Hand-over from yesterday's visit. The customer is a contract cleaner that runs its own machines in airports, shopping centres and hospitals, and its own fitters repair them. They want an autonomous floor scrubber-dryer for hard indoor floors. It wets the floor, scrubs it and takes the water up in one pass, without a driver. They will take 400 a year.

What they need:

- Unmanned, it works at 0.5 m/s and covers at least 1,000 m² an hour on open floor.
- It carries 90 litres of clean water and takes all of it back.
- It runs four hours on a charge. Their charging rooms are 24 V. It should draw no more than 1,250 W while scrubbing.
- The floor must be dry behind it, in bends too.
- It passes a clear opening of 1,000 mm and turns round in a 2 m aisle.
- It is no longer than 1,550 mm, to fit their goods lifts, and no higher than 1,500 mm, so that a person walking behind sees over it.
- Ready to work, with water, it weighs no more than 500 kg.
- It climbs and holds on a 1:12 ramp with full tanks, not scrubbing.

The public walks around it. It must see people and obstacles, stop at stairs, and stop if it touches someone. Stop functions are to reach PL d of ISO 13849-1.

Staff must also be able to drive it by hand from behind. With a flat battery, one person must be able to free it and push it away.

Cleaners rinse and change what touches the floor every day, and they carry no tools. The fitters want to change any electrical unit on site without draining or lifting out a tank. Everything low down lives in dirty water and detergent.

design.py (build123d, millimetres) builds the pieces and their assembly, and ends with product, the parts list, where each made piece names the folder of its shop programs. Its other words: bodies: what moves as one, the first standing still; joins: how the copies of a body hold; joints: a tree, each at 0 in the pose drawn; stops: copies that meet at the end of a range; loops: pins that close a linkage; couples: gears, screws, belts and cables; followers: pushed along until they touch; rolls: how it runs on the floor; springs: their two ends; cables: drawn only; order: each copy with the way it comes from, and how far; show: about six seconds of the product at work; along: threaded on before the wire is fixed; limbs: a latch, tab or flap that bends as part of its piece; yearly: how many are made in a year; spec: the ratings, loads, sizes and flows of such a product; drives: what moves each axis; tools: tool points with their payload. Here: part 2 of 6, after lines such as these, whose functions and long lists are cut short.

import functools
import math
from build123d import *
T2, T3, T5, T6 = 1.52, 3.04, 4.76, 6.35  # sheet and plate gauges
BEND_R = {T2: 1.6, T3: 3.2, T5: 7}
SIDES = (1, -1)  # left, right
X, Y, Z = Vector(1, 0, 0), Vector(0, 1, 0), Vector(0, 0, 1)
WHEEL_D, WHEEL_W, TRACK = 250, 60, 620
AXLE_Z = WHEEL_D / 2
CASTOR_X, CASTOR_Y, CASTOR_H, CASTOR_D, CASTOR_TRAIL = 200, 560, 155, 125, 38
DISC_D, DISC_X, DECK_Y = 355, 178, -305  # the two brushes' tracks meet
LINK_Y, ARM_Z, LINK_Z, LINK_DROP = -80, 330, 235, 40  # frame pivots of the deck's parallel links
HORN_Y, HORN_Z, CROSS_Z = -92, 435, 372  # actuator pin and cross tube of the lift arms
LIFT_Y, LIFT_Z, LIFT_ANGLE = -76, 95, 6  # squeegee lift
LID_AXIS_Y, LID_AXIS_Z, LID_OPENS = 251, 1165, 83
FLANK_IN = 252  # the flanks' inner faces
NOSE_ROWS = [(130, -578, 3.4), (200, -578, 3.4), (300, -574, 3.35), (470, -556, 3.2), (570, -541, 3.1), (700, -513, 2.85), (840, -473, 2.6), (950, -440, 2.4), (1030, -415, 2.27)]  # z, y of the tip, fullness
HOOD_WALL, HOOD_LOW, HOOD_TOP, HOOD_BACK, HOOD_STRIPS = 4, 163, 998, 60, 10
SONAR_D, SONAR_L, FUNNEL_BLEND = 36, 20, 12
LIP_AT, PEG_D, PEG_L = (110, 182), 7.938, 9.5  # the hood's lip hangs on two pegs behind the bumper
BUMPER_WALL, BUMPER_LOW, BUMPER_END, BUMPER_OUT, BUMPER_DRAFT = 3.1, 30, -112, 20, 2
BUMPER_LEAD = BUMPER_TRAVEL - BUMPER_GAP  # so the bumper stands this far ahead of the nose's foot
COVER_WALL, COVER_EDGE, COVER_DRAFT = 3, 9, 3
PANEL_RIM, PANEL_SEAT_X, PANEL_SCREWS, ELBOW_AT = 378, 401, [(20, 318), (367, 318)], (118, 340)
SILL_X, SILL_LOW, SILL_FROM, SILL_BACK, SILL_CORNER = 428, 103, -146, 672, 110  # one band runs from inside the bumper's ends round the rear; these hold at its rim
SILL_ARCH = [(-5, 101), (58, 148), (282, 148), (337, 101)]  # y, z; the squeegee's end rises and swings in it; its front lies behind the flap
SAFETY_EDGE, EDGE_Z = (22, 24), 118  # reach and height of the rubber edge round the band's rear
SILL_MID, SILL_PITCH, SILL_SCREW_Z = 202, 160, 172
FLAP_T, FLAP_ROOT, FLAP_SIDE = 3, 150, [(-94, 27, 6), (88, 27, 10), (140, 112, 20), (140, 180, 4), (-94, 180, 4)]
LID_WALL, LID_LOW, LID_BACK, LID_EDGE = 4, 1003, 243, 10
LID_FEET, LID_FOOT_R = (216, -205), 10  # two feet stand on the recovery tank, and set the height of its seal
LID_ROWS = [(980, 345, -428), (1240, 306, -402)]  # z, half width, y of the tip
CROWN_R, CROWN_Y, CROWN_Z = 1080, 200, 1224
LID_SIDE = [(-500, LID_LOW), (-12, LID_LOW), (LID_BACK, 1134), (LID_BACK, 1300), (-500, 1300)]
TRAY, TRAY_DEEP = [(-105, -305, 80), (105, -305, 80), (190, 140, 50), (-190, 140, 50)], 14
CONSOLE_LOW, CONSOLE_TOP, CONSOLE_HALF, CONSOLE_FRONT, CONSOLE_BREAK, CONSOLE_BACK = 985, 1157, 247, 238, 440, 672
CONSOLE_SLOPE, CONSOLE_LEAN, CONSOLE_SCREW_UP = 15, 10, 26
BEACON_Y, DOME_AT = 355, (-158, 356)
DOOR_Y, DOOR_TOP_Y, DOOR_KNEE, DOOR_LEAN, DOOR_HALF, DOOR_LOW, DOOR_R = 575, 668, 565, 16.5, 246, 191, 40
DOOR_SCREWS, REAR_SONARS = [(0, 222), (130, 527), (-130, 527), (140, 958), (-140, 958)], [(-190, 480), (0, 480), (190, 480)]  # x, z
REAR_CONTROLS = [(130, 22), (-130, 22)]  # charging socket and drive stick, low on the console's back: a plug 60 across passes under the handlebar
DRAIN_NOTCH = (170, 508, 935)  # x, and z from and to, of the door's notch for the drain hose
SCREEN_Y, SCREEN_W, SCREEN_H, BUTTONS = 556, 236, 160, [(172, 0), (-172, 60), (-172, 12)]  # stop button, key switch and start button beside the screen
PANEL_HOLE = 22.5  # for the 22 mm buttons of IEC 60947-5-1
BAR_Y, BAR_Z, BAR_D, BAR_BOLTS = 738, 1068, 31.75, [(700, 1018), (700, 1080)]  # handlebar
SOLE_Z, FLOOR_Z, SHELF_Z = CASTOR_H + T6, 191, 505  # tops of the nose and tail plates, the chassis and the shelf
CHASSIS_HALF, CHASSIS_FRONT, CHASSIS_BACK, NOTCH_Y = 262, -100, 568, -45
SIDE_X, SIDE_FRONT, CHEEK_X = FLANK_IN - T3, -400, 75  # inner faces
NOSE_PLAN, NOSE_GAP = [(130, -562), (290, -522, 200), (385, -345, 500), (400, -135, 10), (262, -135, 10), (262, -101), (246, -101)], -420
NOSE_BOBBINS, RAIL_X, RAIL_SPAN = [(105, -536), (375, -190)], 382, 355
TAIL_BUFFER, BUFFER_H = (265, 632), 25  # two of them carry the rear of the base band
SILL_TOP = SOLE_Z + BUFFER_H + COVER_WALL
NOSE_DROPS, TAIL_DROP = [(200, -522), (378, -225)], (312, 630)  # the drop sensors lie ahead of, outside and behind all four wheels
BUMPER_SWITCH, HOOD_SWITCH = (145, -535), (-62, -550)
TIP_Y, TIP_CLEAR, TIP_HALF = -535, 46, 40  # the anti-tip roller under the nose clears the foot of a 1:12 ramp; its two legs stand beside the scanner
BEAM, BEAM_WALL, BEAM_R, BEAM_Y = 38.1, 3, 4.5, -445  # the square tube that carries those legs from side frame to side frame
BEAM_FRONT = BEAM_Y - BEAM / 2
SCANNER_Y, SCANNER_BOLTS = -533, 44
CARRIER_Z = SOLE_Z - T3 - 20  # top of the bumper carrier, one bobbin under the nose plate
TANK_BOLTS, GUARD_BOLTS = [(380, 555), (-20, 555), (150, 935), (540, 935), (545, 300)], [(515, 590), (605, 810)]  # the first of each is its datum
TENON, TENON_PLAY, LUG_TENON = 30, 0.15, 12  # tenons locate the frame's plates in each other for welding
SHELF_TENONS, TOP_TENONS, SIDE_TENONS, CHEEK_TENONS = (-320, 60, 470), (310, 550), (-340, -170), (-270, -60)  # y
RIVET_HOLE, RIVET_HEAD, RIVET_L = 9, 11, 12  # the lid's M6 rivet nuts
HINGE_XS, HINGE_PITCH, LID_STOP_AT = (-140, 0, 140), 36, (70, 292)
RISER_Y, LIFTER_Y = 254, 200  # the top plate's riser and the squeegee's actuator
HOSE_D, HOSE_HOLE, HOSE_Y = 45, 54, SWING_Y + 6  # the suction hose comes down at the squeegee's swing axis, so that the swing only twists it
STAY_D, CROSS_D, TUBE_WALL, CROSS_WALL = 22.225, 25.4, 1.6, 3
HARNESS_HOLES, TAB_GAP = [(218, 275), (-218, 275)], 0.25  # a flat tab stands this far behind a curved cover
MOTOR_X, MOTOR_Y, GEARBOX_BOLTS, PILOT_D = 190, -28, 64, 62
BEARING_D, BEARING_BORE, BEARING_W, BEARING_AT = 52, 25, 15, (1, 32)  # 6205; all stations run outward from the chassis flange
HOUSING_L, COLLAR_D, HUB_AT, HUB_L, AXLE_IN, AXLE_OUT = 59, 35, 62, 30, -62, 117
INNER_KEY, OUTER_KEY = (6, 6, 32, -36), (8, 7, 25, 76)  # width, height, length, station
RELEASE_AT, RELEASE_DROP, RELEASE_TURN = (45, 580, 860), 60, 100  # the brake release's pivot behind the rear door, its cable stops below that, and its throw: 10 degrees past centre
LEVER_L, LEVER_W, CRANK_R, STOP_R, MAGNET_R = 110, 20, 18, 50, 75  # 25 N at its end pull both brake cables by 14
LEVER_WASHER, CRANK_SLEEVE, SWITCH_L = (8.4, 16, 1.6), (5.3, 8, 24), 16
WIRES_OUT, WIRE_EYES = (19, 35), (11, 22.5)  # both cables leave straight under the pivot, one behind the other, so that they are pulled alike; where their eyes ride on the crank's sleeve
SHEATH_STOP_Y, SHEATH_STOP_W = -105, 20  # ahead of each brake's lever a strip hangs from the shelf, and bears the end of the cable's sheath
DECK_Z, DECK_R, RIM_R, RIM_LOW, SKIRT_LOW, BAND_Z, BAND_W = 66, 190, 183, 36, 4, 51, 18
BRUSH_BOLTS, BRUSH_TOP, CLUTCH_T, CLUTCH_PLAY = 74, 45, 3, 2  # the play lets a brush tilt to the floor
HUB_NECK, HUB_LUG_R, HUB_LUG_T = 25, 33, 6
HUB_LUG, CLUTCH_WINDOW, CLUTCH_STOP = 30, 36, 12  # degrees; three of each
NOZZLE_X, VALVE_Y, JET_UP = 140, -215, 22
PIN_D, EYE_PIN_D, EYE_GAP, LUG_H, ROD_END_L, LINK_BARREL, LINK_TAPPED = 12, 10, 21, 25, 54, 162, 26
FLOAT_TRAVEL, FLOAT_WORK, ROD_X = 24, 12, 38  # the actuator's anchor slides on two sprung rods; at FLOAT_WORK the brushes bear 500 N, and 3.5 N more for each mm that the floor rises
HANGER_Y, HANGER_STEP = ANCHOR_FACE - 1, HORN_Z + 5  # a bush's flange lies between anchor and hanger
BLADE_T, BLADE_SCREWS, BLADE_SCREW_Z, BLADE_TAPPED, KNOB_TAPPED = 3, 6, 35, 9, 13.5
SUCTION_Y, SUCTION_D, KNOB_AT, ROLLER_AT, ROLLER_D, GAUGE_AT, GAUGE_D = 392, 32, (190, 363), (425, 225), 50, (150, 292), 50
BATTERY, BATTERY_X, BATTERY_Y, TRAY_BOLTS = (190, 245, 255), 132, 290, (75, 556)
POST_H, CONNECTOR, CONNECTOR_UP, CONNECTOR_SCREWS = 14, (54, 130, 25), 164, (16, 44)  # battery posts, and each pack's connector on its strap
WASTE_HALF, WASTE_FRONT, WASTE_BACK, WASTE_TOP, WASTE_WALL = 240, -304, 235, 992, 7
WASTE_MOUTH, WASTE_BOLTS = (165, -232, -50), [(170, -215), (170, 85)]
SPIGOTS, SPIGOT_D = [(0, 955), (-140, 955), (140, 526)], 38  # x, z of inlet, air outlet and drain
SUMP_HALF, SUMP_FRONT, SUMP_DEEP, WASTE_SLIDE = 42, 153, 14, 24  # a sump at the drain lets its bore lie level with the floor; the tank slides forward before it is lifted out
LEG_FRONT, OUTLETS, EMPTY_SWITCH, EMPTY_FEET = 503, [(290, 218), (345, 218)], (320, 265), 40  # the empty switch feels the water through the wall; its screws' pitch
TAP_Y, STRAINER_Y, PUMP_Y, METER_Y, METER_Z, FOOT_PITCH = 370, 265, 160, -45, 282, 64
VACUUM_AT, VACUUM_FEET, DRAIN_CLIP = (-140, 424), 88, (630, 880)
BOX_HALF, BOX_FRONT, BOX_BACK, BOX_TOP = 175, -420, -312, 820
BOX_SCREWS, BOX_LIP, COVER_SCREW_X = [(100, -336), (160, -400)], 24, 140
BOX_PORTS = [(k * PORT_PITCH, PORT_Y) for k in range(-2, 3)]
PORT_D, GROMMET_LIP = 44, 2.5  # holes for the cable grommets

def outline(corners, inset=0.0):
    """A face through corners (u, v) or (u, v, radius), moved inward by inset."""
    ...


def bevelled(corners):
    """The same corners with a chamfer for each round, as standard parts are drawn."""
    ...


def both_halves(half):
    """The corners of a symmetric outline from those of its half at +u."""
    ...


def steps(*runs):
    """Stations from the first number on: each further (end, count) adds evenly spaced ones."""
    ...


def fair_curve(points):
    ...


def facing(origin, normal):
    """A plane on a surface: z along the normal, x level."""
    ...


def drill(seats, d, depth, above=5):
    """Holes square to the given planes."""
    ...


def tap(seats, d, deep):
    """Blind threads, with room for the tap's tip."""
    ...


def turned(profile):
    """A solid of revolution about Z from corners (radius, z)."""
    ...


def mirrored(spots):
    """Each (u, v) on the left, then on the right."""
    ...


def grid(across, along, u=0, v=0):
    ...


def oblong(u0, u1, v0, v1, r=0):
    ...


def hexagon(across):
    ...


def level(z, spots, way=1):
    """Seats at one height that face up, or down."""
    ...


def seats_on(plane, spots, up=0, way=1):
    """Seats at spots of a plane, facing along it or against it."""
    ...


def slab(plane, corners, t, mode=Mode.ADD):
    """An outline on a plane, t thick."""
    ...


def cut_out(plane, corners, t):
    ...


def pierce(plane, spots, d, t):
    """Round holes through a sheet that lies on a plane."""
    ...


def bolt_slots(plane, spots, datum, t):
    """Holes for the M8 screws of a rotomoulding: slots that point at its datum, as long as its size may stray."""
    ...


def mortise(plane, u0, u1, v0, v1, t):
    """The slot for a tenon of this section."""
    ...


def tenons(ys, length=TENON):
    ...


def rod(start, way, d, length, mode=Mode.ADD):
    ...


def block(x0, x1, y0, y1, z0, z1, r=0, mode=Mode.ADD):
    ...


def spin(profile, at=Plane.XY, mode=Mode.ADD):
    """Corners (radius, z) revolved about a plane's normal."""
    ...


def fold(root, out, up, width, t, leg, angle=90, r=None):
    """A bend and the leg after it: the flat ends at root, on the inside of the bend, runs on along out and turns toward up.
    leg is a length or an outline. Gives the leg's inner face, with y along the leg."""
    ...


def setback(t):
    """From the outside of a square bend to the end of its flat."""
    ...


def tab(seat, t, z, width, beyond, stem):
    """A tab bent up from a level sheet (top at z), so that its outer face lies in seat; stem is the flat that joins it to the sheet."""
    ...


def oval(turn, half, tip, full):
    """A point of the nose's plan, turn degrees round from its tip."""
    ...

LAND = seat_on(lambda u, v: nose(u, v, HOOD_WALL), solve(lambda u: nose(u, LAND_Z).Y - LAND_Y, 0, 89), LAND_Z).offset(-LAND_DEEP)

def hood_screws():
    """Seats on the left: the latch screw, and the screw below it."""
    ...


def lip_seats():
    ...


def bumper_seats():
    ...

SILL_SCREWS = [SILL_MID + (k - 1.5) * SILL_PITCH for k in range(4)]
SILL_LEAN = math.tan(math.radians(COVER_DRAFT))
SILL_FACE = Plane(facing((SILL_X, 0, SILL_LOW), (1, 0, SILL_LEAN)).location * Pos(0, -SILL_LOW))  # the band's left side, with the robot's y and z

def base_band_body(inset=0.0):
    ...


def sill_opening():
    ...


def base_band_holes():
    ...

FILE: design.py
def make_base_band():
    with BuildPart() as band:
        add(base_band_body())
        add(base_band_body(COVER_WALL), mode=Mode.SUBTRACT)
        split(bisect_by=Plane.XY.offset(SILL_LOW))
        split(bisect_by=Plane.XZ.offset(-SILL_FROM), keep=Keep.BOTTOM)
        cut_out(Plane.XY.offset(SILL_TOP), sill_opening(), -COVER_WALL - 1)
        extrude(Plane.YZ * outline(SILL_ARCH), SILL_X + 1, both=True, mode=Mode.SUBTRACT)
        for d, seats in base_band_holes():
            drill(seats, d, COVER_WALL + 1, 1)
    return band.part


def make_safety_edge():
    (reach, high), start, up = SAFETY_EDGE, SILL_BACK - SILL_CORNER - 2, EDGE_Z - SILL_LOW
    low, top = up - high / 2, up + high / 2
    with BuildLine(Plane.XY.offset(SILL_LOW)) as path:
        FilletPolyline((SILL_X, start), (SILL_X, SILL_BACK), (-SILL_X, SILL_BACK), (-SILL_X, start), radius=SILL_CORNER)
    with BuildPart() as edge:
        sweep(Plane((SILL_X, start, SILL_LOW), X, -Y) * outline(bevelled([(-low * SILL_LEAN, low), (reach, low, 10), (reach, top, 10), (-top * SILL_LEAN, top)])), path.wire())
    return edge.part


def make_side_flap():
    with BuildPart() as flap:
        extrude(outline(FLAP_SIDE), FLAP_T)
        with Locations(*[(y, SILL_SCREW_Z) for y in SILL_SCREWS[:2]]):
            Hole(5.5 / 2)
    return flap.part


def lid_body(inset=0.0):
    def plan(z, half, tip):
        spots = [(*oval(turn, half - inset, tip + inset, NOSE_ROWS[-1][2]), z) for turn in steps(-90, (90, 24))]
        back = [(way * (half - inset - 14), 360, z) for way in SIDES]
        return Face(Wire([fair_curve([back[1], *spots, back[0]]), Edge.make_line(*back)]))

    def crown(down):
        return Pos(0, CROWN_Y, CROWN_Z - CROWN_R) * Rot(0, 90, 0) * Solid.make_sphere(CROWN_R - down)

    with BuildPart() as lid:
        loft([plan(*row) for row in LID_ROWS], ruled=True)
        extrude(Plane.YZ * outline(LID_SIDE, inset), 400, both=True, mode=Mode.INTERSECT)
        add(crown(inset), mode=Mode.INTERSECT)
        fillet(lid.edges(), LID_EDGE - inset)
        bank = Plane((0, -80, 1150), (1, 0, 0), (0, -0.27, 1))  # the tray's banks rise from here
        tray = loft([bank.offset(up) * outline([(x, y + 80, r) for x, y, r in TRAY], -0.9 * up - 1.35 * inset) for up in (-40, 70)], ruled=True, mode=Mode.PRIVATE)
        add(tray - crown(TRAY_DEEP + inset), mode=Mode.SUBTRACT)
        r, high = LID_FOOT_R - inset, LID_LOW - WASTE_TOP + inset
        for seat in level(WASTE_TOP, mirrored([LID_FEET])):
            spin([(0, inset), (r, inset, 6 - inset), (r + 2, high, 2 + inset), (r + 10, high), (r + 10, high + 1), (0, high + 1)], seat)
    return lid.part


def lid_nut_seats():
    return [facing((x + way * HINGE_PITCH / 2, LID_BACK, LID_AXIS_Z + HINGE_PITCH / 2), Y) for x in HINGE_XS for way in SIDES]


def make_lid():
    with BuildPart() as lid:
        add(lid_body())
        add(lid_body(LID_WALL), mode=Mode.SUBTRACT)
        for seat in lid_nut_seats():
            spin([(0, 0), (RIVET_HEAD / 2, 0), (RIVET_HOLE / 2, (RIVET_HOLE - RIVET_HEAD) / 2), (RIVET_HOLE / 2, -LID_WALL - 2), (0, -LID_WALL - 2)], seat, Mode.SUBTRACT)
    return lid.part


DESK = facing((0, CONSOLE_BREAK, CONSOLE_TOP), (0, math.sin(math.radians(CONSOLE_SLOPE)), math.cos(math.radians(CONSOLE_SLOPE))))  # its y runs up the slope
CONSOLE_REAR = facing((0, CONSOLE_BACK, CONSOLE_LOW), (0, math.cos(math.radians(CONSOLE_LEAN)), math.sin(math.radians(CONSOLE_LEAN))))


def console_body(inset=0.0):
    def plan(z):
        side, back = (z - CONSOLE_LOW) * math.tan(math.radians(COVER_DRAFT)), CONSOLE_BACK - (z - CONSOLE_LOW) * math.tan(math.radians(CONSOLE_LEAN))
        half, front = CONSOLE_HALF - side, CONSOLE_FRONT + side
        return Plane.XY.offset(z) * outline([(-half, front, 24), (half, front, 24), (half, back, 60), (-half, back, 60)], inset)

    drop = (800 - CONSOLE_BREAK) * math.tan(math.radians(CONSOLE_SLOPE))
    side_view = [(200, CONSOLE_LOW - 30), (800, CONSOLE_LOW - 30), (800, CONSOLE_TOP - drop), (CONSOLE_BREAK, CONSOLE_TOP, 120), (200, CONSOLE_TOP)]
    with BuildPart() as body:
        loft([plan(CONSOLE_LOW - 15), plan(CONSOLE_TOP + 10)], ruled=True)
        extrude(Plane.YZ * outline(side_view, inset), 300, both=True, mode=Mode.INTERSECT)
        fillet(body.edges().filter_by(lambda e: e.bounding_box().min.Z > CONSOLE_LOW and (abs(e.center().X) > 1 or abs(e.center().Y - CONSOLE_BREAK) > 30)), 10 - inset)
    return body.part


SCREEN = Plane((0, SCREEN_Y, CONSOLE_TOP - (SCREEN_Y - CONSOLE_BREAK) * math.tan(math.radians(CONSOLE_SLOPE))), DESK.x_dir, DESK.z_dir)
HINGE_HOLES = [(x + way * HINGE_PITCH / 2, LID_AXIS_Y + HINGE_PITCH / 2) for x in HINGE_XS for way in SIDES]
SCREEN_SCREWS, BEACON_SCREWS = grid(SCREEN_W - 16, SCREEN_H - 40), mirrored([(70, BEACON_Y)])
CONSOLE_SCREWS = seats_on(CONSOLE_REAR, mirrored([(40, CONSOLE_SCREW_UP)]))


def screen_window():
    return oblong(20 - SCREEN_W / 2, SCREEN_W / 2 - 20, SCREEN_Y - SCREEN_H / 2 + 12, SCREEN_Y + SCREEN_H / 2 - 12, 8)


def console_holes():
    return [(6.6, level(CONSOLE_TOP, HINGE_HOLES + mirrored([LID_STOP_AT]))), (5.5, CONSOLE_SCREWS + level(CONSOLE_TOP, BEACON_SCREWS)), (4.5, seats_on(SCREEN, SCREEN_SCREWS)),
            (PANEL_HOLE, seats_on(SCREEN, BUTTONS) + level(CONSOLE_TOP, [DOME_AT, (0, BEACON_Y)]) + seats_on(CONSOLE_REAR, REAR_CONTROLS))]


def make_console():
    with BuildPart() as console:
        add(console_body())
        add(console_body(COVER_WALL), mode=Mode.SUBTRACT)
        split(bisect_by=Plane.XY.offset(CONSOLE_LOW))
        extrude(Plane.XY.offset(CONSOLE_LOW + 50) * outline(screen_window()), 150, mode=Mode.SUBTRACT)
        for d, seats in console_holes():
            drill(seats, d, COVER_WALL + 1, 1)
    return console.part


DOOR_INNER = DOOR_Y - T5


def make_rear_door():
    lean = math.radians(DOOR_LEAN)
    slant = (DOOR_TOP_Y - DOOR_Y - (2 * DOOR_R + T5) * (1 - math.cos(lean))) / math.sin(lean)
    face = Plane.XZ.offset(-DOOR_Y)
    with BuildPart() as door:
        slab(face, [(-DOOR_HALF, DOOR_LOW, 8), (DOOR_HALF, DOOR_LOW, 8), (DOOR_HALF, DOOR_KNEE), (-DOOR_HALF, DOOR_KNEE)], T5)
        slope = fold((0, DOOR_Y, DOOR_KNEE), Z, Y, 2 * DOOR_HALF, T5, oblong(-DOOR_HALF, DOOR_HALF, 0, slant), DOOR_LEAN, DOOR_R)
        knee = slope.from_local_coords((0, slant, -T5))
        fold(knee, slope.y_dir, -slope.z_dir, 2 * DOOR_HALF, T5, CONSOLE_LOW - 4 - knee.Z - DOOR_R * math.sin(lean), DOOR_LEAN, DOOR_R)
        with BuildSketch(slope):
            with Locations((0, slant / 2)), GridLocations(100, 22, 2, 7):  # vents for the vacuum motor's cooling air
                SlotOverall(84, 8)
            with Locations(slope.offset(-T5 / 2).intersect(Axis(MUFFLER.origin, Y)).transform(slope.forward_transform) + Z * T5 / 2):  # its wet exhaust leaves the body here
                Circle(MUFFLER_D / 2 + 6)
        extrude(amount=-T5, mode=Mode.SUBTRACT)
        cut_out(face.offset(T5), oblong(DRAIN_NOTCH[0], DOOR_HALF + 20, *DRAIN_NOTCH[1:], 12), DOOR_INNER - DOOR_TOP_Y - 1)
        drill(door_seats(), 5.5, T5 + 1)
        pierce(face, REAR_SONARS, SONAR_D, T5)
    return door.part


def door_seats():
    return [facing((x, DOOR_Y if z < DOOR_KNEE else DOOR_TOP_Y, z), Y) for x, z in DOOR_SCREWS]


# ---------------------------------------------------------------- welded frame
def side_view(x):
    return Plane.YZ.offset(x)


def make_chassis():
    flat, drop, middle = CHASSIS_HALF - setback(T5), FLOOR_Z - setback(T5), (CHASSIS_FRONT + CHASSIS_BACK) / 2
    floor = Plane.XY.offset(FLOOR_Z - T5)
    skirt = [(CHASSIS_FRONT, drop), (CHASSIS_FRONT, SOLE_Z), (-70, 60, 25), (70, 60, 25), (130, SOLE_Z, 20), (CHASSIS_BACK, SOLE_Z), (CHASSIS_BACK, drop)]
    root = DOOR_INNER - setback(T5)
    with BuildPart() as chassis:
        slab(floor, both_halves([(CHEEK_X + T5, NOTCH_Y), (CHEEK_X + T5, CHASSIS_FRONT), (flat, CHASSIS_FRONT), (flat, CHASSIS_BACK), (26, CHASSIS_BACK), (26, root - 6, 2.9), (20, root - 6, 2.9), (20, root)]), T5)
        fold((0, root, FLOOR_Z), Y, Z, 40, T5, 38)  # tab for the door
        for side in SIDES:
            fold((side * flat, middle, FLOOR_Z - T5), side * X, -Z, CHASSIS_BACK - CHASSIS_FRONT, T5, None)
            wall = side_view(side * (CHASSIS_HALF - T5 / 2) - T5 / 2)
            slab(wall, skirt, T5)
            pierce(wall, [(0, AXLE_Z)], PILOT_D + 0.2, T5)
            pierce(wall, grid(GEARBOX_BOLTS, GEARBOX_BOLTS, 0, AXLE_Z), 9, T5)
        pierce(floor, mirrored([(MOTOR_X, MOTOR_Y)]), 90, T5)
        pierce(floor, [(0, LIFTER_Y)], 24, T5)
        cut_out(floor, oblong(-50, 50, HOSE_Y - 30, HOSE_Y + 100, 35), T5)
        for x, y in mirrored([(BATTERY_X, BATTERY_Y - 125), (BATTERY_X, BATTERY_Y + 115)]):
            cut_out(floor, oblong(x - 60, x + 60, y - 85, y + 85, 30), T5)
        pierce(floor, tray_bolts(), 6.6, T5)
        drill([door_seats()[0].offset(-T5)], 5.5, T5 + 1, 1)
    return chassis.part


def plumbing_spots():
    """y, z of the tap, strainer, pump and flow meter on the right side frame."""
    return [(y, OUTLETS[0][1]) for y in (TAP_Y, STRAINER_Y, PUMP_Y)] + [(METER_Y, METER_Z)]


def plumbing_screws():
    return [(y + way * FOOT_PITCH / 2, z + 24) for y, z in plumbing_spots() for way in SIDES]


def make_side_frame():
    with BuildPart() as frame:
        slab(Plane.XY, [(SIDE_FRONT, SOLE_Z + BEAM + 50, 60), (BEAM_FRONT - 6, SOLE_Z + BEAM + 6, 6), (BEAM_FRONT - 6, SOLE_Z), (CHASSIS_FRONT - 1, SOLE_Z), (CHASSIS_FRONT - 1, FLOOR_Z), (DOOR_Y, FLOOR_Z), (DOOR_Y, DOOR_KNEE + 6, 40), (DOOR_TOP_Y, 885, 40), (DOOR_TOP_Y, 965, 30),
                        (756, 1020, 20), (754, 1082, 20), (680, 1102, 20), (600, CONSOLE_LOW, 30), (-250, CONSOLE_LOW, 30), (SIDE_FRONT, SHELF_Z + 20, 60)], T3)
        for window in (oblong(-360, -130, 205, 465, 30), oblong(-90, 190, 360, 465, 25), oblong(230, 510, 360, 465, 25),
                       [(-330, 600, 30), (90, 600, 30), (90, 930, 30), (-225, 930, 30)], [(140, 600, 30), (460, 600, 30), (530, 885, 30), (140, 885, 30)]):
            cut_out(Plane.XY, window, T3)
        for ends in tenons(SIDE_TENONS):
            slab(Plane.XY, oblong(*ends, SOLE_Z - T3, SOLE_Z), T3)
        for ys, top in ((SHELF_TENONS, SHELF_Z), (TOP_TENONS, CONSOLE_LOW)):
            for ends in tenons(ys):
                mortise(Plane.XY, *ends, top - T3, top, T3)
        pierce(Plane.XY, [(PAD.origin.Y, PAD.origin.Z)], STAY_D + 0.2, T3)
        bolt_slots(Plane.XY, TANK_BOLTS + BAR_BOLTS, TANK_BOLTS[0], T3)
        bolt_slots(Plane.XY, GUARD_BOLTS, GUARD_BOLTS[0], T3)
        pierce(Plane.XY, plumbing_screws(), 5.5, T3)
        pierce(Plane.XY, [DRAIN_CLIP], 3, T3)
        pierce(Plane.XY, [(BEAM_Y, SOLE_Z + BEAM / 2)], 6, T3)  # vent for the nose beam's weld
        pierce(Plane.XY, PANEL_SCREWS, 10.2, T3)
        pierce(Plane.XY, [(LINK_Y, ARM_Z), (LINK_Y, LINK_Z)], 18, T3)  # the link pins go in through these
    return frame.part


def vacuum_feet():
    return [(VACUUM_AT[0] + VACUUM_FEET * math.cos(math.radians(a)), VACUUM_AT[1] + VACUUM_FEET * math.sin(math.radians(a))) for a in (90, 210, 330)]


def side_tenons(sheet, ys):
    """On both edges of a level plate, into the side frames."""
    for side in SIDES:
        for ends in tenons(ys):
            slab(sheet, oblong(side * SIDE_X, side * (FLANK_IN - 0.5), *ends), T3)


def make_shelf():
    sheet, root, drain = Plane.XY.offset(SHELF_Z - T3), DOOR_INNER - setback(T3), SPIGOTS[2][0]
    with BuildPart() as shelf:
        slab(sheet, both_halves([(200, BOX_FRONT - 6, 10), (SIDE_X, SIDE_FRONT + 4), (SIDE_X, root - 4), (60, root - 4, 5), (60, root - 36, 10)]), T3)  # the battery leads rise in the rear notch
        side_tenons(sheet, SHELF_TENONS)
        for seat in door_seats()[1:3]:
            tab(seat.offset(-T5), T3, SHELF_Z, 40, 12, 4)
            drill([seat.offset(-T5)], 5.5, T3 + 1, 1)
        for side in SIDES:
            for ends in tenons(CHEEK_TENONS):
                mortise(sheet, side * CHEEK_X, side * (CHEEK_X + T5), *ends, T3)
            mortise(sheet, *tenons([side * MOTOR_X], LUG_TENON)[0], SHEATH_STOP_Y - T5, SHEATH_STOP_Y, T3)
        bolt_slots(sheet, mirrored(WASTE_BOLTS), (0, sum(y for _, y in WASTE_BOLTS) / 2), T3)
        pierce(sheet, vacuum_feet(), 6.6, T3)
        pierce(sheet, mirrored(BOX_SCREWS), 5.5, T3)
        drill(unit_seats(["Fuse block"]), 4.5, T3 + 1)
        pierce(sheet, BOX_PORTS, 52, T3)
        pierce(sheet, [(0, HOSE_Y)], HOSE_HOLE, T3)
        pierce(sheet, HARNESS_HOLES, PORT_D, T3)
        cut_out(sheet, oblong(-10.2, 10.2, LIFTER_Y - 10.2, LIFTER_Y + 10.2), T3)  # the actuator's square neck stands in it
        mortise(sheet, -EYE_GAP / 2 - T5, EYE_GAP / 2 + T5, *tenons([LIFTER_Y], LUG_TENON)[0], T3)
        cut_out(sheet, oblong(drain - SUMP_HALF - 6, drain + SUMP_HALF + 6, SUMP_FRONT - WASTE_SLIDE - 6, WASTE_BACK + 120, 20), T3)  # for the sump and the drain hose
        cut_out(sheet, oblong(-46, 60, 350, 420, 15), T3)  # for the fuse block's leads
    return shelf.part


def rail_bolts(end):
    """Where the sill rails lie on the nose plate (-1) or the tail plate (1)."""
    return mirrored([(RAIL_X, SILL_MID + end * RAIL_SPAN)])


TIP_ROLLER = facing((-TIP_HALF, TIP_Y, TIP_CLEAR + GAUGE_D / 2), X)
LEG_SPAN, LEG_EYE, EYE_D = (TIP_Y - 14, TIP_Y + 26), (BEAM_FRONT - 22, SOLE_Z + 30), 10  # y of the leg's foot; the nose loom passes through the eye
TIP_BORE, TIP_SHOULDER = 8.2, 90  # the roller runs on a shoulder screw through both legs


def make_nose_plate():
    sheet = Plane.XY.offset(SOLE_Z - T3)
    with BuildPart() as plate:
        slab(sheet, both_halves([*NOSE_PLAN, (NOSE_PLAN[-1][0], NOSE_GAP, 15)]), T3)
        for seat in lip_seats():
            tab(seat.offset(-HOOD_WALL - TAB_GAP), T3, SOLE_Z, 24, 10, 10)
            drill([seat.offset(-HOOD_WALL)], 6.6, T3 + 1, 1)
        for side in SIDES:
            for ends in tenons(SIDE_TENONS):
                mortise(sheet, side * NOSE_PLAN[-1][0], side * FLANK_IN, *ends, T3)
            mortise(sheet, side * TIP_HALF, side * (TIP_HALF + T5), *LEG_SPAN, T3)
        pierce(sheet, mirrored(NOSE_BOBBINS), 6.6, T3)
        pierce(sheet, rail_bolts(-1), 5.5, T3)
        pierce(sheet, grid(SCANNER_BOLTS, SCANNER_BOLTS - 12, 0, SCANNER_Y), 4.5, T3)
        pierce(sheet, mirrored(NOSE_DROPS), 16.4, T3)
        pierce(sheet, mirrored([BUMPER_SWITCH]) + [HOOD_SWITCH], 12.4, T3)
    return plate.part


def make_nose_beam():
    section = oblong(-BEAM / 2, BEAM / 2, -BEAM / 2, BEAM / 2, BEAM_R)
    with BuildPart() as beam:
        extrude(outline(section) - outline(section, BEAM_WALL), SIDE_X, both=True)
    return beam.part


def make_roller_leg():
    """Its foot drops through the nose plate, and its back lies against the beam and hooks over it."""
    (front, back), axle, top = LEG_SPAN, TIP_ROLLER.origin.Z, SOLE_Z + BEAM
    with BuildPart() as leg:
        slab(Plane.XY, [(front, axle - 14, 12), (TIP_Y + 14, axle - 14, 12), (back, CARRIER_Z - 20, 60), (back, SOLE_Z), (BEAM_FRONT, SOLE_Z), (BEAM_FRONT, top), (BEAM_Y + 12, top), (BEAM_Y + 12, top + 12, 6), (LEG_EYE[0] - 10, top + 12, 40),
                        (front - 6, SOLE_Z + 14, 10), (front - 6, SOLE_Z), (TIP_Y - 6, SOLE_Z), (TIP_Y - 6, CARRIER_Z - 20, 30), (front, axle + 14, 30)], T5)  # it is set back where the bumper's carrier comes
        pierce(Plane.XY, [(TIP_Y, axle)], TIP_BORE, T5)
        pierce(Plane.XY, [LEG_EYE], EYE_D, T5)
    return leg.part


def make_tip_roller():
    return turned(TIP_PROFILE)


def hood_peg_profile():
    """Its spigot goes through the tab, and is welded behind it."""
    r = PEG_D / 2
    return [(0, -T3), (3.2, -T3), (3.2, 0), (r, 0), (r, PEG_L - 4), (r - 2, PEG_L), (0, PEG_L)]


def make_hood_peg():
    return turned(hood_peg_profile())


def castor_bolts():
    return [spot for side in SIDES for spot in grid(60, 80, side * CASTOR_X, CASTOR_Y)]  # castor plate 100 x 85, holes 80 x 60


def make_tail_plate():
    with BuildPart() as plate:
        slab(Plane.XY, both_halves([(300, 505, 20), (400, 525, 10), (400, 590, 20), (345, 650, 30)]), T6)
        cut_out(Plane.XY, oblong(-130, 130, 540, 620, 30), T6)
        pierce(Plane.XY, castor_bolts(), 9, T6)
        pierce(Plane.XY, mirrored([TAIL_BUFFER]), 6.6, T6)
        pierce(Plane.XY, rail_bolts(1), 5.5, T6)
        pierce(Plane.XY, mirrored([TAIL_DROP]), 16.4, T6)
    return plate.part


def make_top_plate():
    sheet, front, back = Plane.XY.offset(CONSOLE_LOW - T3), RISER_Y + setback(T3), DOOR_TOP_Y - T5 - setback(T3)
    ledge = CONSOLE_TOP - COVER_WALL
    with BuildPart() as plate:
        slab(sheet, both_halves([(175, front), (175, front + 4), (SIDE_X, front + 4), (SIDE_X, back - 4), (160, back - 4), (160, back), (120, back), (120, back - 4)]), T3)
        side_tenons(sheet, TOP_TENONS)
        fold((0, front, CONSOLE_LOW), -Y, Z, 350, T3, oblong(-175, 175, 0, ledge - setback(T3) - CONSOLE_LOW - BEND_R[T3]))  # riser
        fold((0, RISER_Y + T3, ledge - setback(T3)), Z, Y, 350, T3, 46)  # the hinges' ledge
        pierce(Plane.XY.offset(ledge - T3), HINGE_HOLES + mirrored([LID_STOP_AT]), 6.6, T3)
        tab(seats_on(CONSOLE_REAR, [(0, CONSOLE_SCREW_UP)], -COVER_WALL)[0], T3, CONSOLE_LOW, 110, 12, 12)
        drill([seat.offset(-COVER_WALL) for seat in CONSOLE_SCREWS], 5.5, T3 + 1, 1)
        for seat in door_seats()[3:]:
            fold((seat.origin.X, back, CONSOLE_LOW - T3), Y, -Z, 40, T3, 33)
            drill([seat.offset(-T5)], 5.5, T3 + 1, 1)
        cut_out(sheet, oblong(-190, 190, 330, RELEASE_AT[1] - 2, 40), T3)
    return plate.part

def make_link_cheek():
    under = SHELF_Z - T3
    with BuildPart() as cheek:
        slab(Plane.XY, [(CHASSIS_FRONT, LIFT_Z - 20, 20), (NOTCH_Y, LIFT_Z - 20, 20), (10, FLOOR_Z - T5 - 12), (10, FLOOR_Z - T5 - 0.2), (NOTCH_Y, FLOOR_Z - T5 - 0.2), (NOTCH_Y, FLOOR_Z), (10, FLOOR_Z), (10, FLOOR_Z + 15),
                        (-35, 330, 60), (-35, 440, 40), (10, under - 12), (10, under), (HANGER_Y - 20, under), (HANGER_Y - 20, 410, 10), (CHASSIS_FRONT, 410, 25)], T5)
        for ends in tenons(CHEEK_TENONS):
            slab(Plane.XY, oblong(*ends, under, SHELF_Z - 0.5), T5)
        mortise(Plane.XY, HANGER_Y - T6, HANGER_Y, 400, HANGER_STEP, T5)
        pierce(Plane.XY, [(LINK_Y, ARM_Z), (LINK_Y, LINK_Z), (LIFT_Y, LIFT_Z)], PIN_D + 0.3, T5)
    return cheek.part


def make_hanger():
    with BuildPart() as hanger:
        slab(Plane.XY, both_halves([(CHEEK_X + T5, HORN_Z - 24), (CHEEK_X + T5, HANGER_STEP), (CHEEK_X, HANGER_STEP), (CHEEK_X, HORN_Z + 28)]), T6)
        pierce(Plane.XY, mirrored([(ROD_X, HORN_Z)]), 14, T6)
    return hanger.part


def make_actuator_lug():
    with BuildPart() as lug:
        slab(Plane.XY, [(-18, 0), (18, 0), (11, LUG_H + 12, 10), (-11, LUG_H + 12, 10)], T5)
        slab(Plane.XY, oblong(-LUG_TENON / 2, LUG_TENON / 2, 0.5 - T3, 0), T5)
        pierce(Plane.XY, [(0, LUG_H)], EYE_PIN_D + 0.3, T5)
    return lug.part


PAD = LAND.offset(-T5)


def pad_holes():
    """Where the hood's two side screws meet the land."""
    spots = [LAND.to_local_coords(seat.origin - seat.z_dir * HOOD_WALL) for seat in hood_screws()]
    return [(spot.X, spot.Y) for spot in spots]


def make_hood_pad():
    a, b = (Vector(*spot) for spot in pad_holes())
    with BuildPart() as pad:
        with BuildSketch():
            with Locations((a + b) / 2):
                SlotCenterToCenter((a - b).length, 32, rotation=math.degrees(math.atan2((a - b).Y, (a - b).X)))
        extrude(amount=T5)
        pierce(Plane.XY, pad_holes(), 6.6, T5)
    return pad.part


def stay_plane(side=1):
    """On the side frame: z out to the hood's pad, x the way the pad leans."""
    return Plane((side * FLANK_IN, PAD.origin.Y, PAD.origin.Z), (0, PAD.z_dir.Y, PAD.z_dir.Z), side * X)


def make_hood_stay():
    with BuildPart() as stay:
        spin(oblong(STAY_D / 2 - TUBE_WALL, STAY_D / 2, -T3, 200))
        split(bisect_by=stay_plane().to_local_coords(Face.make_rect(100, 100, PAD)), keep=Keep.BOTTOM)
    return stay.part


POST_D, POST_L, POST_TAPPED = 15.875, PANEL_SEAT_X - COVER_WALL - FLANK_IN, 16


def make_panel_post():
    with BuildPart() as post:
        spin([(0, -T3), (4.5, -T3), (5, 0.5 - T3), (5, 0), (POST_D / 2, 0), (POST_D / 2, POST_L - 0.5), (POST_D / 2 - 0.5, POST_L), (0, POST_L)])
        tap([Plane.XY.offset(POST_L)], 6, POST_TAPPED)
    return post.part


# ---------------------------------------------------------------- bolted to the frame
def make_sill_rail():
    """Drawn on the left, about its middle."""
    flat, half = RAIL_X + 28, 1.5 * SILL_PITCH + 30
    inside = Plane(Pos(0, -SILL_MID, -SOLE_Z) * SILL_FACE.offset(-COVER_WALL).location)
    with BuildPart() as rail:
        slab(Plane.XY, [(RAIL_X - 16, -RAIL_SPAN - 12, 4), (RAIL_X + 16, -RAIL_SPAN - 12, 4), (RAIL_X + 16, -half - 24), (flat, -half), (flat, half), (RAIL_X + 16, half + 24), (RAIL_X + 16, RAIL_SPAN + 12, 4), (RAIL_X - 16, RAIL_SPAN + 12, 4)], T3)
        tab(seats_on(inside, [(SILL_MID, SILL_SCREW_Z)])[0], T3, T3, 2 * half, 8, 12)
        pierce(Plane.XY, [(RAIL_X, end * RAIL_SPAN) for end in SIDES], 5.5, T3)
        pierce(inside.offset(-T3), [(y, SILL_SCREW_Z) for y in SILL_SCREWS], 5.5, T3)
    return rail.part


def make_bumper_carrier():
    sheet = Plane.XY.offset(CARRIER_Z - T3)
    outer = [(x, y - BUMPER_LEAD, r) for x, y, r in ((150, -576, 500), (300, -530, 200), (398, -350, 500), (412, -162, 8))]
    inner = [(356, -172, 8), (356, -215, 10), (366, -240, 10), (384, -262, 10), (382, -360, 300), (290, -518, 170), (225, -545, 30), (180, -556, 20), (160, -518, 15), (90, -518, 15), (60, -558, 20)]
    with BuildPart() as carrier:
        slab(sheet, both_halves(outer + inner), T3)
        for seat in bumper_seats():
            tab(seat.offset(-BUMPER_WALL - TAB_GAP), T3, CARRIER_Z, 20, 8, 20)
        drill([seat.offset(-BUMPER_WALL) for seat in bumper_seats()], 5.5, T3 + 1, 1)
        pierce(sheet, mirrored(NOSE_BOBBINS), 6.6, T3)
        pierce(sheet, mirrored(NOSE_DROPS[1:]), 22, T3)  # the side drop sensors look through these
    return carrier.part


BAR_L = 2 * (SIDE_X - T3)


def make_handlebar():
    with BuildPart() as bar:
        spin(oblong(BAR_D / 2 - TUBE_WALL, BAR_D / 2, -BAR_L / 2, BAR_L / 2))
    return bar.part


def make_handlebar_plate():
    (y, low), (_, high) = BAR_BOLTS
    with BuildPart() as plate:
        slab(Plane.XY, [(y - 14, low - 22, 12), (y + 14, low - 22, 12), (BAR_Y + 22, BAR_Z - 22, 16), (BAR_Y + 22, BAR_Z + 20, 16), (y - 14, high + 24, 12)], T3)
        bolt_slots(Plane.XY, BAR_BOLTS, TANK_BOLTS[0], T3)
        pierce(Plane.XY, [(BAR_Y, BAR_Z)], 6, T3)  # vent for the weld
    return plate.part


def tray_bolts():
    return [(side * BATTERY_X + way * TRAY_BOLTS[0], TRAY_BOLTS[1]) for side in SIDES for way in SIDES]


TRAY_HALF, TRAY_END, STRAP_Z = BATTERY[0] / 2 + 0.5, BATTERY[1] + 0.5, 25


def make_battery_tray():
    tongue = TRAY_BOLTS[1] - BATTERY_Y
    with BuildPart() as tray:
        slab(Plane.XY, both_halves([(50, -TRAY_END), (50, 5 - TRAY_END), (TRAY_HALF, 5 - TRAY_END), (TRAY_HALF, TRAY_END - 5), (TRAY_HALF - 8, TRAY_END - 5), (TRAY_HALF - 8, tongue + 9, 4), (55, tongue + 9, 4),
                                    (55, TRAY_END - 5, 2.4), (50, TRAY_END - 5, 2.4), (50, TRAY_END)]), T3)
        for way in SIDES:
            fold((way * TRAY_HALF, 0, T3), way * X, Z, 2 * TRAY_END - 10, T3, 34)
            fold((0, way * TRAY_END, T3), way * Y, Z, 100, T3, 34)
        drill([seat.offset(-T2) for seat in strap_seats()], 4.5, T3 + 1, 1)
        pierce(Plane.XY, mirrored([(TRAY_BOLTS[0], tongue)]), 6.6, T3)
    return tray.part


def strap_seats():
    return [facing((0, way * (TRAY_END + setback(T3) + T2), STRAP_Z), way * Y) for way in SIDES]


def connector_seat():
    return seats_on(strap_seats()[0], [(0, CONNECTOR_UP - STRAP_Z)])[0]


def connector_screws():
    return seats_on(connector_seat(), [(0, up) for up in CONNECTOR_SCREWS])


def make_battery_strap():
    flat, top = TRAY_END + setback(T3) - BEND_R[T2], T3 + BATTERY[2]
    with BuildPart() as strap:
        slab(Plane.XY.offset(top), oblong(-20, 20, -flat, flat), T2)
        for way in SIDES:
            fold((0, way * flat, top), way * Y, -Z, 40, T2, top - BEND_R[T2] - STRAP_Z + 12)
        drill(strap_seats() + connector_screws(), 4.5, T2 + 1, 1)
    return strap.part


# ---------------------------------------------------------------- wheel drives; z runs outward from the chassis flange
CLIP_AT = BEARING_AT[1] + BEARING_W
KEY_SUNK = {6: 3.5, 8: 4}  # keyway depths of DIN 6885


def housing_profile():
    bore, inside = BEARING_D / 2 - 0.012, 0.3 - T5  # N7 seat for two 6205 and a 35 x 52 x 7 seal
    return [(23, inside), (PILOT_D / 2 - 0.5, inside), (PILOT_D / 2, inside + 0.5), (PILOT_D / 2, 0), (55.5, 0), (56, 0.5), (56, 9.5), (55.5, 10), (34, 10, 0.8), (34, HOUSING_L - 1), (33, HOUSING_L),
            (bore + 1, HOUSING_L), (bore, HOUSING_L - 1), (bore, CLIP_AT + 2.15), (27.5, CLIP_AT + 2.15), (27.5, CLIP_AT), (bore, CLIP_AT), (bore, BEARING_AT[0]), (23, BEARING_AT[0])]  # groove of DIN 472


def make_bearing_housing():
    with BuildPart() as housing:
        spin(housing_profile())
        with GridLocations(GEARBOX_BOLTS, GEARBOX_BOLTS, 2, 2):
            Hole(9 / 2)
    return housing.part


def key_seat(key, d):
    """The floor of a keyway in a shaft of diameter d: z outward, x along the shaft."""
    return Plane((d / 2 - KEY_SUNK[key[0]], 0, key[3]), Z, X)


def keyway(key, d):
    with BuildSketch(key_seat(key, d)) as slot:
        SlotOverall(key[2], key[0])
    extrude(slot.sketch, 10, mode=Mode.SUBTRACT)


def axle_profile():
    seat, hub, groove, thread = BEARING_BORE / 2 + 0.006, BEARING_BORE / 2 - 0.01, BEARING_AT[0] - 1.3, HUB_AT + HUB_L - 2  # ground to m5 under the bearings; the wheel slides on
    return [(0, AXLE_IN), (9, AXLE_IN), (9.99, AXLE_IN + 1), (9.99, -4), (seat - 0.5, -4), (seat, -3.5), (seat, groove), (11.95, groove), (11.95, BEARING_AT[0]), (seat, BEARING_AT[0]),  # groove of DIN 471
            (seat, CLIP_AT), (15.5, CLIP_AT), (15.5, CLIP_AT + 1), (COLLAR_D / 2, CLIP_AT + 3), (COLLAR_D / 2, HUB_AT), (hub, HUB_AT), (hub, thread - 0.5), (hub - 0.5, thread),
            (6.5, thread), (6.5, thread + 4), (8, thread + 4), (8, AXLE_OUT - 1.5), (6.5, AXLE_OUT), (0, AXLE_OUT)]  # M16 with its relief


def make_axle():
    with BuildPart() as axle:
        spin(axle_profile())
        keyway(INNER_KEY, 20)
        keyway(OUTER_KEY, BEARING_BORE)
    return axle.part


BEARING_SPACER = (25.4, 31, BEARING_AT[1] - BEARING_AT[0] - BEARING_W)  # bore, outside, length
LINK_SPACER = (12.5, 15.875, CHEEK_X - 8.6)


def make_bearing_spacer():
    with BuildPart() as spacer:
        spin(oblong(BEARING_SPACER[0] / 2, BEARING_SPACER[1] / 2, 0, BEARING_SPACER[2]))
    return spacer.part


def keyway_top(d, key):
    return d / 2 - KEY_SUNK[key[0]] + key[1] + 0.3


def keyed_bore(d, key, start, length):
    rod((0, 0, start), Z, d, length, Mode.SUBTRACT)
    block(0, keyway_top(d, key), -key[0] / 2, key[0] / 2, start, start + length, mode=Mode.SUBTRACT)


def make_wheel_hub():
    middle, r = TRACK / 2 - CHASSIS_HALF, WHEEL_D / 2 - 25
    with BuildPart() as hub:
        spin([(0, HUB_AT), (r - 8, HUB_AT), (r - 8, middle - WHEEL_W / 2), (r, middle - WHEEL_W / 2), (r, middle + WHEEL_W / 2), (r - 8, middle + WHEEL_W / 2), (r - 8, HUB_AT + 9), (30, HUB_AT + 9), (26, HUB_AT + HUB_L), (0, HUB_AT + HUB_L)])
        keyed_bore(BEARING_BORE, OUTER_KEY, HUB_AT, HUB_L)
        with PolarLocations(62, 6):
            Hole(14)
    return hub.part


def make_tyre():
    middle, r, half = TRACK / 2 - CHASSIS_HALF, WHEEL_D / 2, WHEEL_W / 2
    grooves = [(r - deep, middle + z + off) for z in (-14, 0, 14) for deep, off in ((0, -2), (4, -2), (4, 2), (0, 2))]  # they shed water
    with BuildPart() as tyre:
        spin(bevelled([(r - 25, middle - half), (r, middle - half, 7), *grooves, (r, middle + half, 7), (r - 25, middle + half)]))
    return tyre.part


def gearbox(side):
    """Right-angle gearbox with a hollow output; x is level and y up."""
    with BuildPart() as box:
        slab(Plane.XY.offset(-T5), [(-68 * side, -20, 14), (-44 * side, -50, 14), (46 * side, -50, 14), (46 * side, 50, 10), (-68 * side, 50, 10)], -102)
        rod((side * MOTOR_Y, 44, MOTOR_X - CHASSIS_HALF), Y, 70, 14)
        rod((0, 0, -T5), -Z, 36.4, 85, Mode.SUBTRACT)
        rod((0, 0, -T5 - 30), -Z, 70, 26.4, Mode.SUBTRACT)
        for x, y in grid(GEARBOX_BOLTS, GEARBOX_BOLTS):
            rod((x, y, -T5), -Z, 8, 20, Mode.SUBTRACT)
    return box.part


def make_drive_gearbox_left():
    return gearbox(1)


def make_drive_gearbox_right():
    return gearbox(-1)


def make_drive_output():
    with BuildPart() as output:
        rod((0, 0, -T5 - 2), -Z, 36, 82)
        rod((0, 0, -T5 - 30.2), -Z, 68, 26)  # its gear wheel
        keyed_bore(20, INNER_KEY, -90, 90)
    return output.part


MOTOR_Z, MOTOR_L, BRAKE_L, ENCODER_L, LEVER_TOP = AXLE_Z + 58, 160, 44, 22, 80


def make_drive_motor():
    with BuildPart() as motor:
        spin([(0, 0), (42, 0), (42, 20), (40, 20), (40, MOTOR_L - 30), (42, MOTOR_L - 30), (42, MOTOR_L), (0, MOTOR_L)])
    return motor.part


def make_drive_brake():
    with BuildPart() as brake:
        spin([(0, 0), (38, 0), (38, 12), (36, 12), (36, 15), (38, 15), (38, BRAKE_L), (0, BRAKE_L)])
        slab(Plane.YZ.offset(-6), [(-30, 18), (-43, 18, 3), (-43, LEVER_TOP), (-39.5, LEVER_TOP), (-39.5, 26), (-30, 26)], 12)  # hand-release lever, drawn at rest
    return brake.part


def make_drive_encoder():
    with BuildPart() as encoder:
        spin([(0, 0), (24, 0), (24, ENCODER_L), (0, ENCODER_L)])
    return encoder.part


RELEASE = facing(RELEASE_AT, Y)
LEVER = RELEASE.offset(T5 + LEVER_WASHER[2] + 0.2)


def lever_stops():
    """The heads of two screws end the lever's throw."""
    beside = LEVER_W / 2 + 8.5 / 2
    return [(STOP_R, -beside), tuple(Vector(STOP_R, beside).rotate(Axis.Z, RELEASE_TURN))[:2]]


def adjuster_seats():
    return [facing((0, -RELEASE_DROP, T5 + out), -Y) for out in WIRES_OUT]


def make_release_bracket():
    """It hangs from the top plate; y is up."""
    low, top, end = setback(T5) - RELEASE_DROP, CONSOLE_LOW - T3 - RELEASE_AT[2], MAGNET_R + 20
    with BuildPart() as bracket:
        slab(Plane.XY, [(-25, low), (25, low), (25, low + 14, 6), (end, -24, 10), (end, top), (-35, top), (-35, -10, 20), (-25, low + 14, 20)], T5)
        fold((0, low, T5), -Y, Z, 50, T5, WIRES_OUT[-1] + 3)
        for spots, d in (([(0, 0)], 6.2), (lever_stops(), 5), ([(MAGNET_R, 0)], 12)):
            pierce(Plane.XY, spots, d, T5)
        drill(adjuster_seats(), 6, T5 + 1, 1)
    return bracket.part


def make_release_lever():
    with BuildPart() as lever:
        with BuildSketch(), Locations((LEVER_L / 2 - LEVER_W / 4, 0)):
            SlotOverall(LEVER_L + LEVER_W / 2, LEVER_W)
        extrude(amount=T6)
        for r, d in ((0, 8.2), (CRANK_R, 5), (MAGNET_R, 12.1)):
            pierce(Plane.XY, [(r, 0)], d, T6)
    return lever.part


PULL_Z = MOTOR_Z + MOTOR_L + LEVER_TOP - 5  # the wires pull the brakes' levers forward at this height
SHEATH_STOPS = [facing((side * MOTOR_X, SHEATH_STOP_Y, PULL_Z), -Y) for side in SIDES]


def make_sheath_stop():
    """About the hole for its adjuster; y is up."""
    half, under = SHEATH_STOP_W / 2, SHELF_Z - T3 - PULL_Z
    with BuildPart() as stop:
        slab(Plane.XY, [(-half, -half, 6), (half, -half, 6), (half, under), (-half, under)], T5)
        slab(Plane.XY, oblong(-LUG_TENON / 2, LUG_TENON / 2, under, under + T3 - 0.5), T5)
        pierce(Plane.XY, [(0, 0)], 6, T5)
    return stop.part


def make_cable_adjuster():
    return turned([(1.25, -12), (3, -12), (3, 0), (5.5, 0), (5.5, 3), (4, 3), (4, 14), (2.6, 14), (2.6, 6), (1.25, 6)])


def make_castor_plate():
    with BuildPart() as plate:
        block(-50, 50, -42.5, 42.5, -3, 0, 7.5)
        pierce(Plane.XY.offset(-3), grid(80, 60), 9, 3)
        spin([(0, -3), (23, -3), (29, -8), (6, -8), (6, -17.2), (9, -17.2), (6, -20), (0, -20)])  # upper race and king pin
    return plate.part


CASTOR_AXLE = Vector(-CASTOR_TRAIL, 0, CASTOR_D / 2 - CASTOR_H)


def make_castor_fork():
    with BuildPart() as fork:
        slab(Plane.XZ.offset(-25), [(32, -14), (-32, -14), (-54, -106, 12), (-28, -106, 12), (32, -25)], 50)
        cut_out(Plane.YZ.offset(-60), oblong(-22, 22, -130, -17, 4.5), 120)
        spin([(0, -14), (32, -14), (29, -8.2), (0, -8.2)])  # lower race
        rod((0, 0, -18), Z, 12.2, 10, Mode.SUBTRACT)
        rod(CASTOR_AXLE - Y * 33, Y, 10, 66)
        for side in SIDES:
            slab(facing(CASTOR_AXLE + Y * (side * 25), side * Y), hexagon(16), 6.5)
    return fork.part


def make_castor_wheel():
    r = CASTOR_D / 2
    half = [(5.1, 21.8), (11, 21.8), (11, 8), (41, 8), (41, 17), (47, 17), (47, 18.5), (r, 18.5, 6)]
    with BuildPart() as wheel:
        spin(bevelled(half + [(c[0], -c[1], *c[2:]) for c in reversed(half)]), facing(CASTOR_AXLE, Y))
    return wheel.part


# ---------------------------------------------------------------- scrub deck
DECK_TOP = DECK_Z + T5
LINK_L, LINK_SLOPE = math.hypot(LINK_Y - DECK_Y, LINK_DROP), math.degrees(math.atan2(LINK_DROP, LINK_Y - DECK_Y))
ARM_X = CHEEK_X - 1.5  # outer faces of the arms; a bush's flange lies between them and the cheeks


def brush_bolts():
    return [spot for side in SIDES for spot in grid(BRUSH_BOLTS, BRUSH_BOLTS, side * DISC_X)]


def valve_screws():
    return mirrored([(32, VALVE_Y + 22)])


def make_deck_plate():
    with BuildPart() as plate:
        with BuildSketch():
            SlotCenterToCenter(2 * DISC_X, 2 * DECK_R)
        extrude(amount=T5)
        pierce(Plane.XY, mirrored([(DISC_X, 0)]), 50.2, T5)
        pierce(Plane.XY, brush_bolts(), 9, T5)
        pierce(Plane.XY, mirrored([(NOZZLE_X, VALVE_Y - DECK_Y)]), 10, T5)
        pierce(Plane.XY, [(x, y - DECK_Y) for x, y in valve_screws()], 5.5, T5)
    return plate.part


def make_deck_tower():
    top = ARM_Z - LINK_DROP - DECK_TOP
    with BuildPart() as tower:
        slab(Plane.XY, [(-70, 0), (70, 0), (70, 15, 10), (17, top + 18, 16), (-17, top + 18, 16), (-70, 15, 10)], T5)
        pierce(Plane.XY, [(0, top), (0, LINK_Z - LINK_DROP - DECK_TOP)], PIN_D + 0.3, T5)
    return tower.part


def skirt_seats(r):
    """Round one disc, about its axis."""
    return [facing((r * math.cos(a), r * math.sin(a), BAND_Z), (math.cos(a), math.sin(a), 0)) for a in (-math.pi / 4, 0, math.pi / 4)] + [facing((x, way * r, BAND_Z), way * Y) for way in SIDES for x in (-20, 18 - DISC_X)]


def hoop(r, t, low, high):
    """A strip rolled into a U round one disc."""
    leg = DISC_X - 0.5
    with BuildPart() as strip:
        slab(Plane.XZ.offset(r), oblong(-leg, 0, low, high), t)
        fold((0, -r, (low + high) / 2), X, Y, high - low, t, oblong((low - high) / 2, (high - low) / 2, 0, leg), 180, r)
        drill(skirt_seats(r + t), 5.5, t + 1, 1)
    return strip.part


def make_deck_rim():
    return hoop(RIM_R, T3, RIM_LOW, DECK_Z)


def make_deck_skirt():
    return hoop(RIM_R + T3, BLADE_T, SKIRT_LOW, BAND_Z + BAND_W / 2)


def make_skirt_band():
    return hoop(RIM_R + T3 + BLADE_T, T2, BAND_Z - BAND_W / 2, BAND_Z + BAND_W / 2)


HUB_LOW, HUB_TOP, SHAFT_END, BRUSH_KEY, BRUSH_MOTOR_L = 24, 64, 34, (6, 6, 20, 49), 230


def make_brush_gearmotor():
    with BuildPart() as motor:
        spin(bevelled([(12.7, -T5), (25, -T5), (25, 0), (65, 0), (65, 30), (63, 30), (63, 58, 8), (55, 58), (55, 72), (53, 72), (53, BRUSH_MOTOR_L - 40), (55, BRUSH_MOTOR_L - 40), (55, BRUSH_MOTOR_L, 10), (0, BRUSH_MOTOR_L), (0, 40), (12.7, 40)]))
        for x, y in grid(BRUSH_BOLTS, BRUSH_BOLTS):
            rod((x, y, 0), Z, 8, 18, Mode.SUBTRACT)
    return motor.part


def make_brush_shaft():
    with BuildPart() as shaft:
        spin([(4, SHAFT_END), (9.5, SHAFT_END), (9.99, SHAFT_END + 0.5), (9.99, HUB_TOP), (12.5, HUB_TOP), (12.5, DECK_TOP + 39.8), (0, DECK_TOP + 39.8), (0, SHAFT_END + 19), (4, SHAFT_END + 19)])
        keyway(BRUSH_KEY, 20)
    return shaft.part


# A brush hangs on its hub by a bayonet. Lowered onto it, the hub's cone centres it and the motor's start locks it; with the deck raised, a sharp stop of the motor lets it run on and drop.
LUG_TOP, HUB_FACE, CLUTCH_TURN = BRUSH_TOP - CLUTCH_T, BRUSH_TOP + CLUTCH_PLAY, 60 - (HUB_LUG + CLUTCH_STOP) / 2 - 0.2


def hub_profile():
    low = LUG_TOP - HUB_LUG_T
    return [(14, HUB_LOW), (17, HUB_LOW), (HUB_NECK, low - 2), (HUB_NECK, low), (HUB_LUG_R - 1, low), (HUB_LUG_R, low + 1), (HUB_LUG_R, LUG_TOP), (HUB_NECK, LUG_TOP), (HUB_NECK, HUB_FACE), (HUB_LUG_R, HUB_FACE),
            (47, HUB_FACE + 1), (47, HUB_FACE + 7.5), (46.5, HUB_FACE + 8), (20, HUB_FACE + 8, 0.8), (20, HUB_TOP - 0.5), (19.5, HUB_TOP), (10.5, HUB_TOP), (10, HUB_TOP - 0.5), (10, SHAFT_END - 1), (14, SHAFT_END - 1)]


def make_brush_hub():
    with BuildPart() as hub:
        spin(hub_profile())
        with BuildSketch(Plane.XY.offset(HUB_LOW)):
            Circle(HUB_LUG_R + 1)
            add(lug_plan(), mode=Mode.SUBTRACT)
        extrude(amount=LUG_TOP + 1 - HUB_LOW, mode=Mode.SUBTRACT)
        keyed_bore(20, BRUSH_KEY, SHAFT_END - 1, HUB_TOP)
    return hub.part


def lug_plan():
    """The neck and its three lugs, with the corners that a cutter leaves."""
    ends = [Vector(HUB_LUG_R + 4, 0).rotate(Axis.Z, way * HUB_LUG / 2) for way in SIDES]
    with BuildSketch(mode=Mode.PRIVATE) as plan:
        Circle(HUB_NECK + 0.1)
        with PolarLocations(0, 3):
            add(outline([(0, 0), *[(end.X, end.Y) for end in ends]]))
        fillet(plan.vertices().filter_by(lambda corner: Vector(corner).length < HUB_NECK + 1), 3.2)
    return plan.sketch
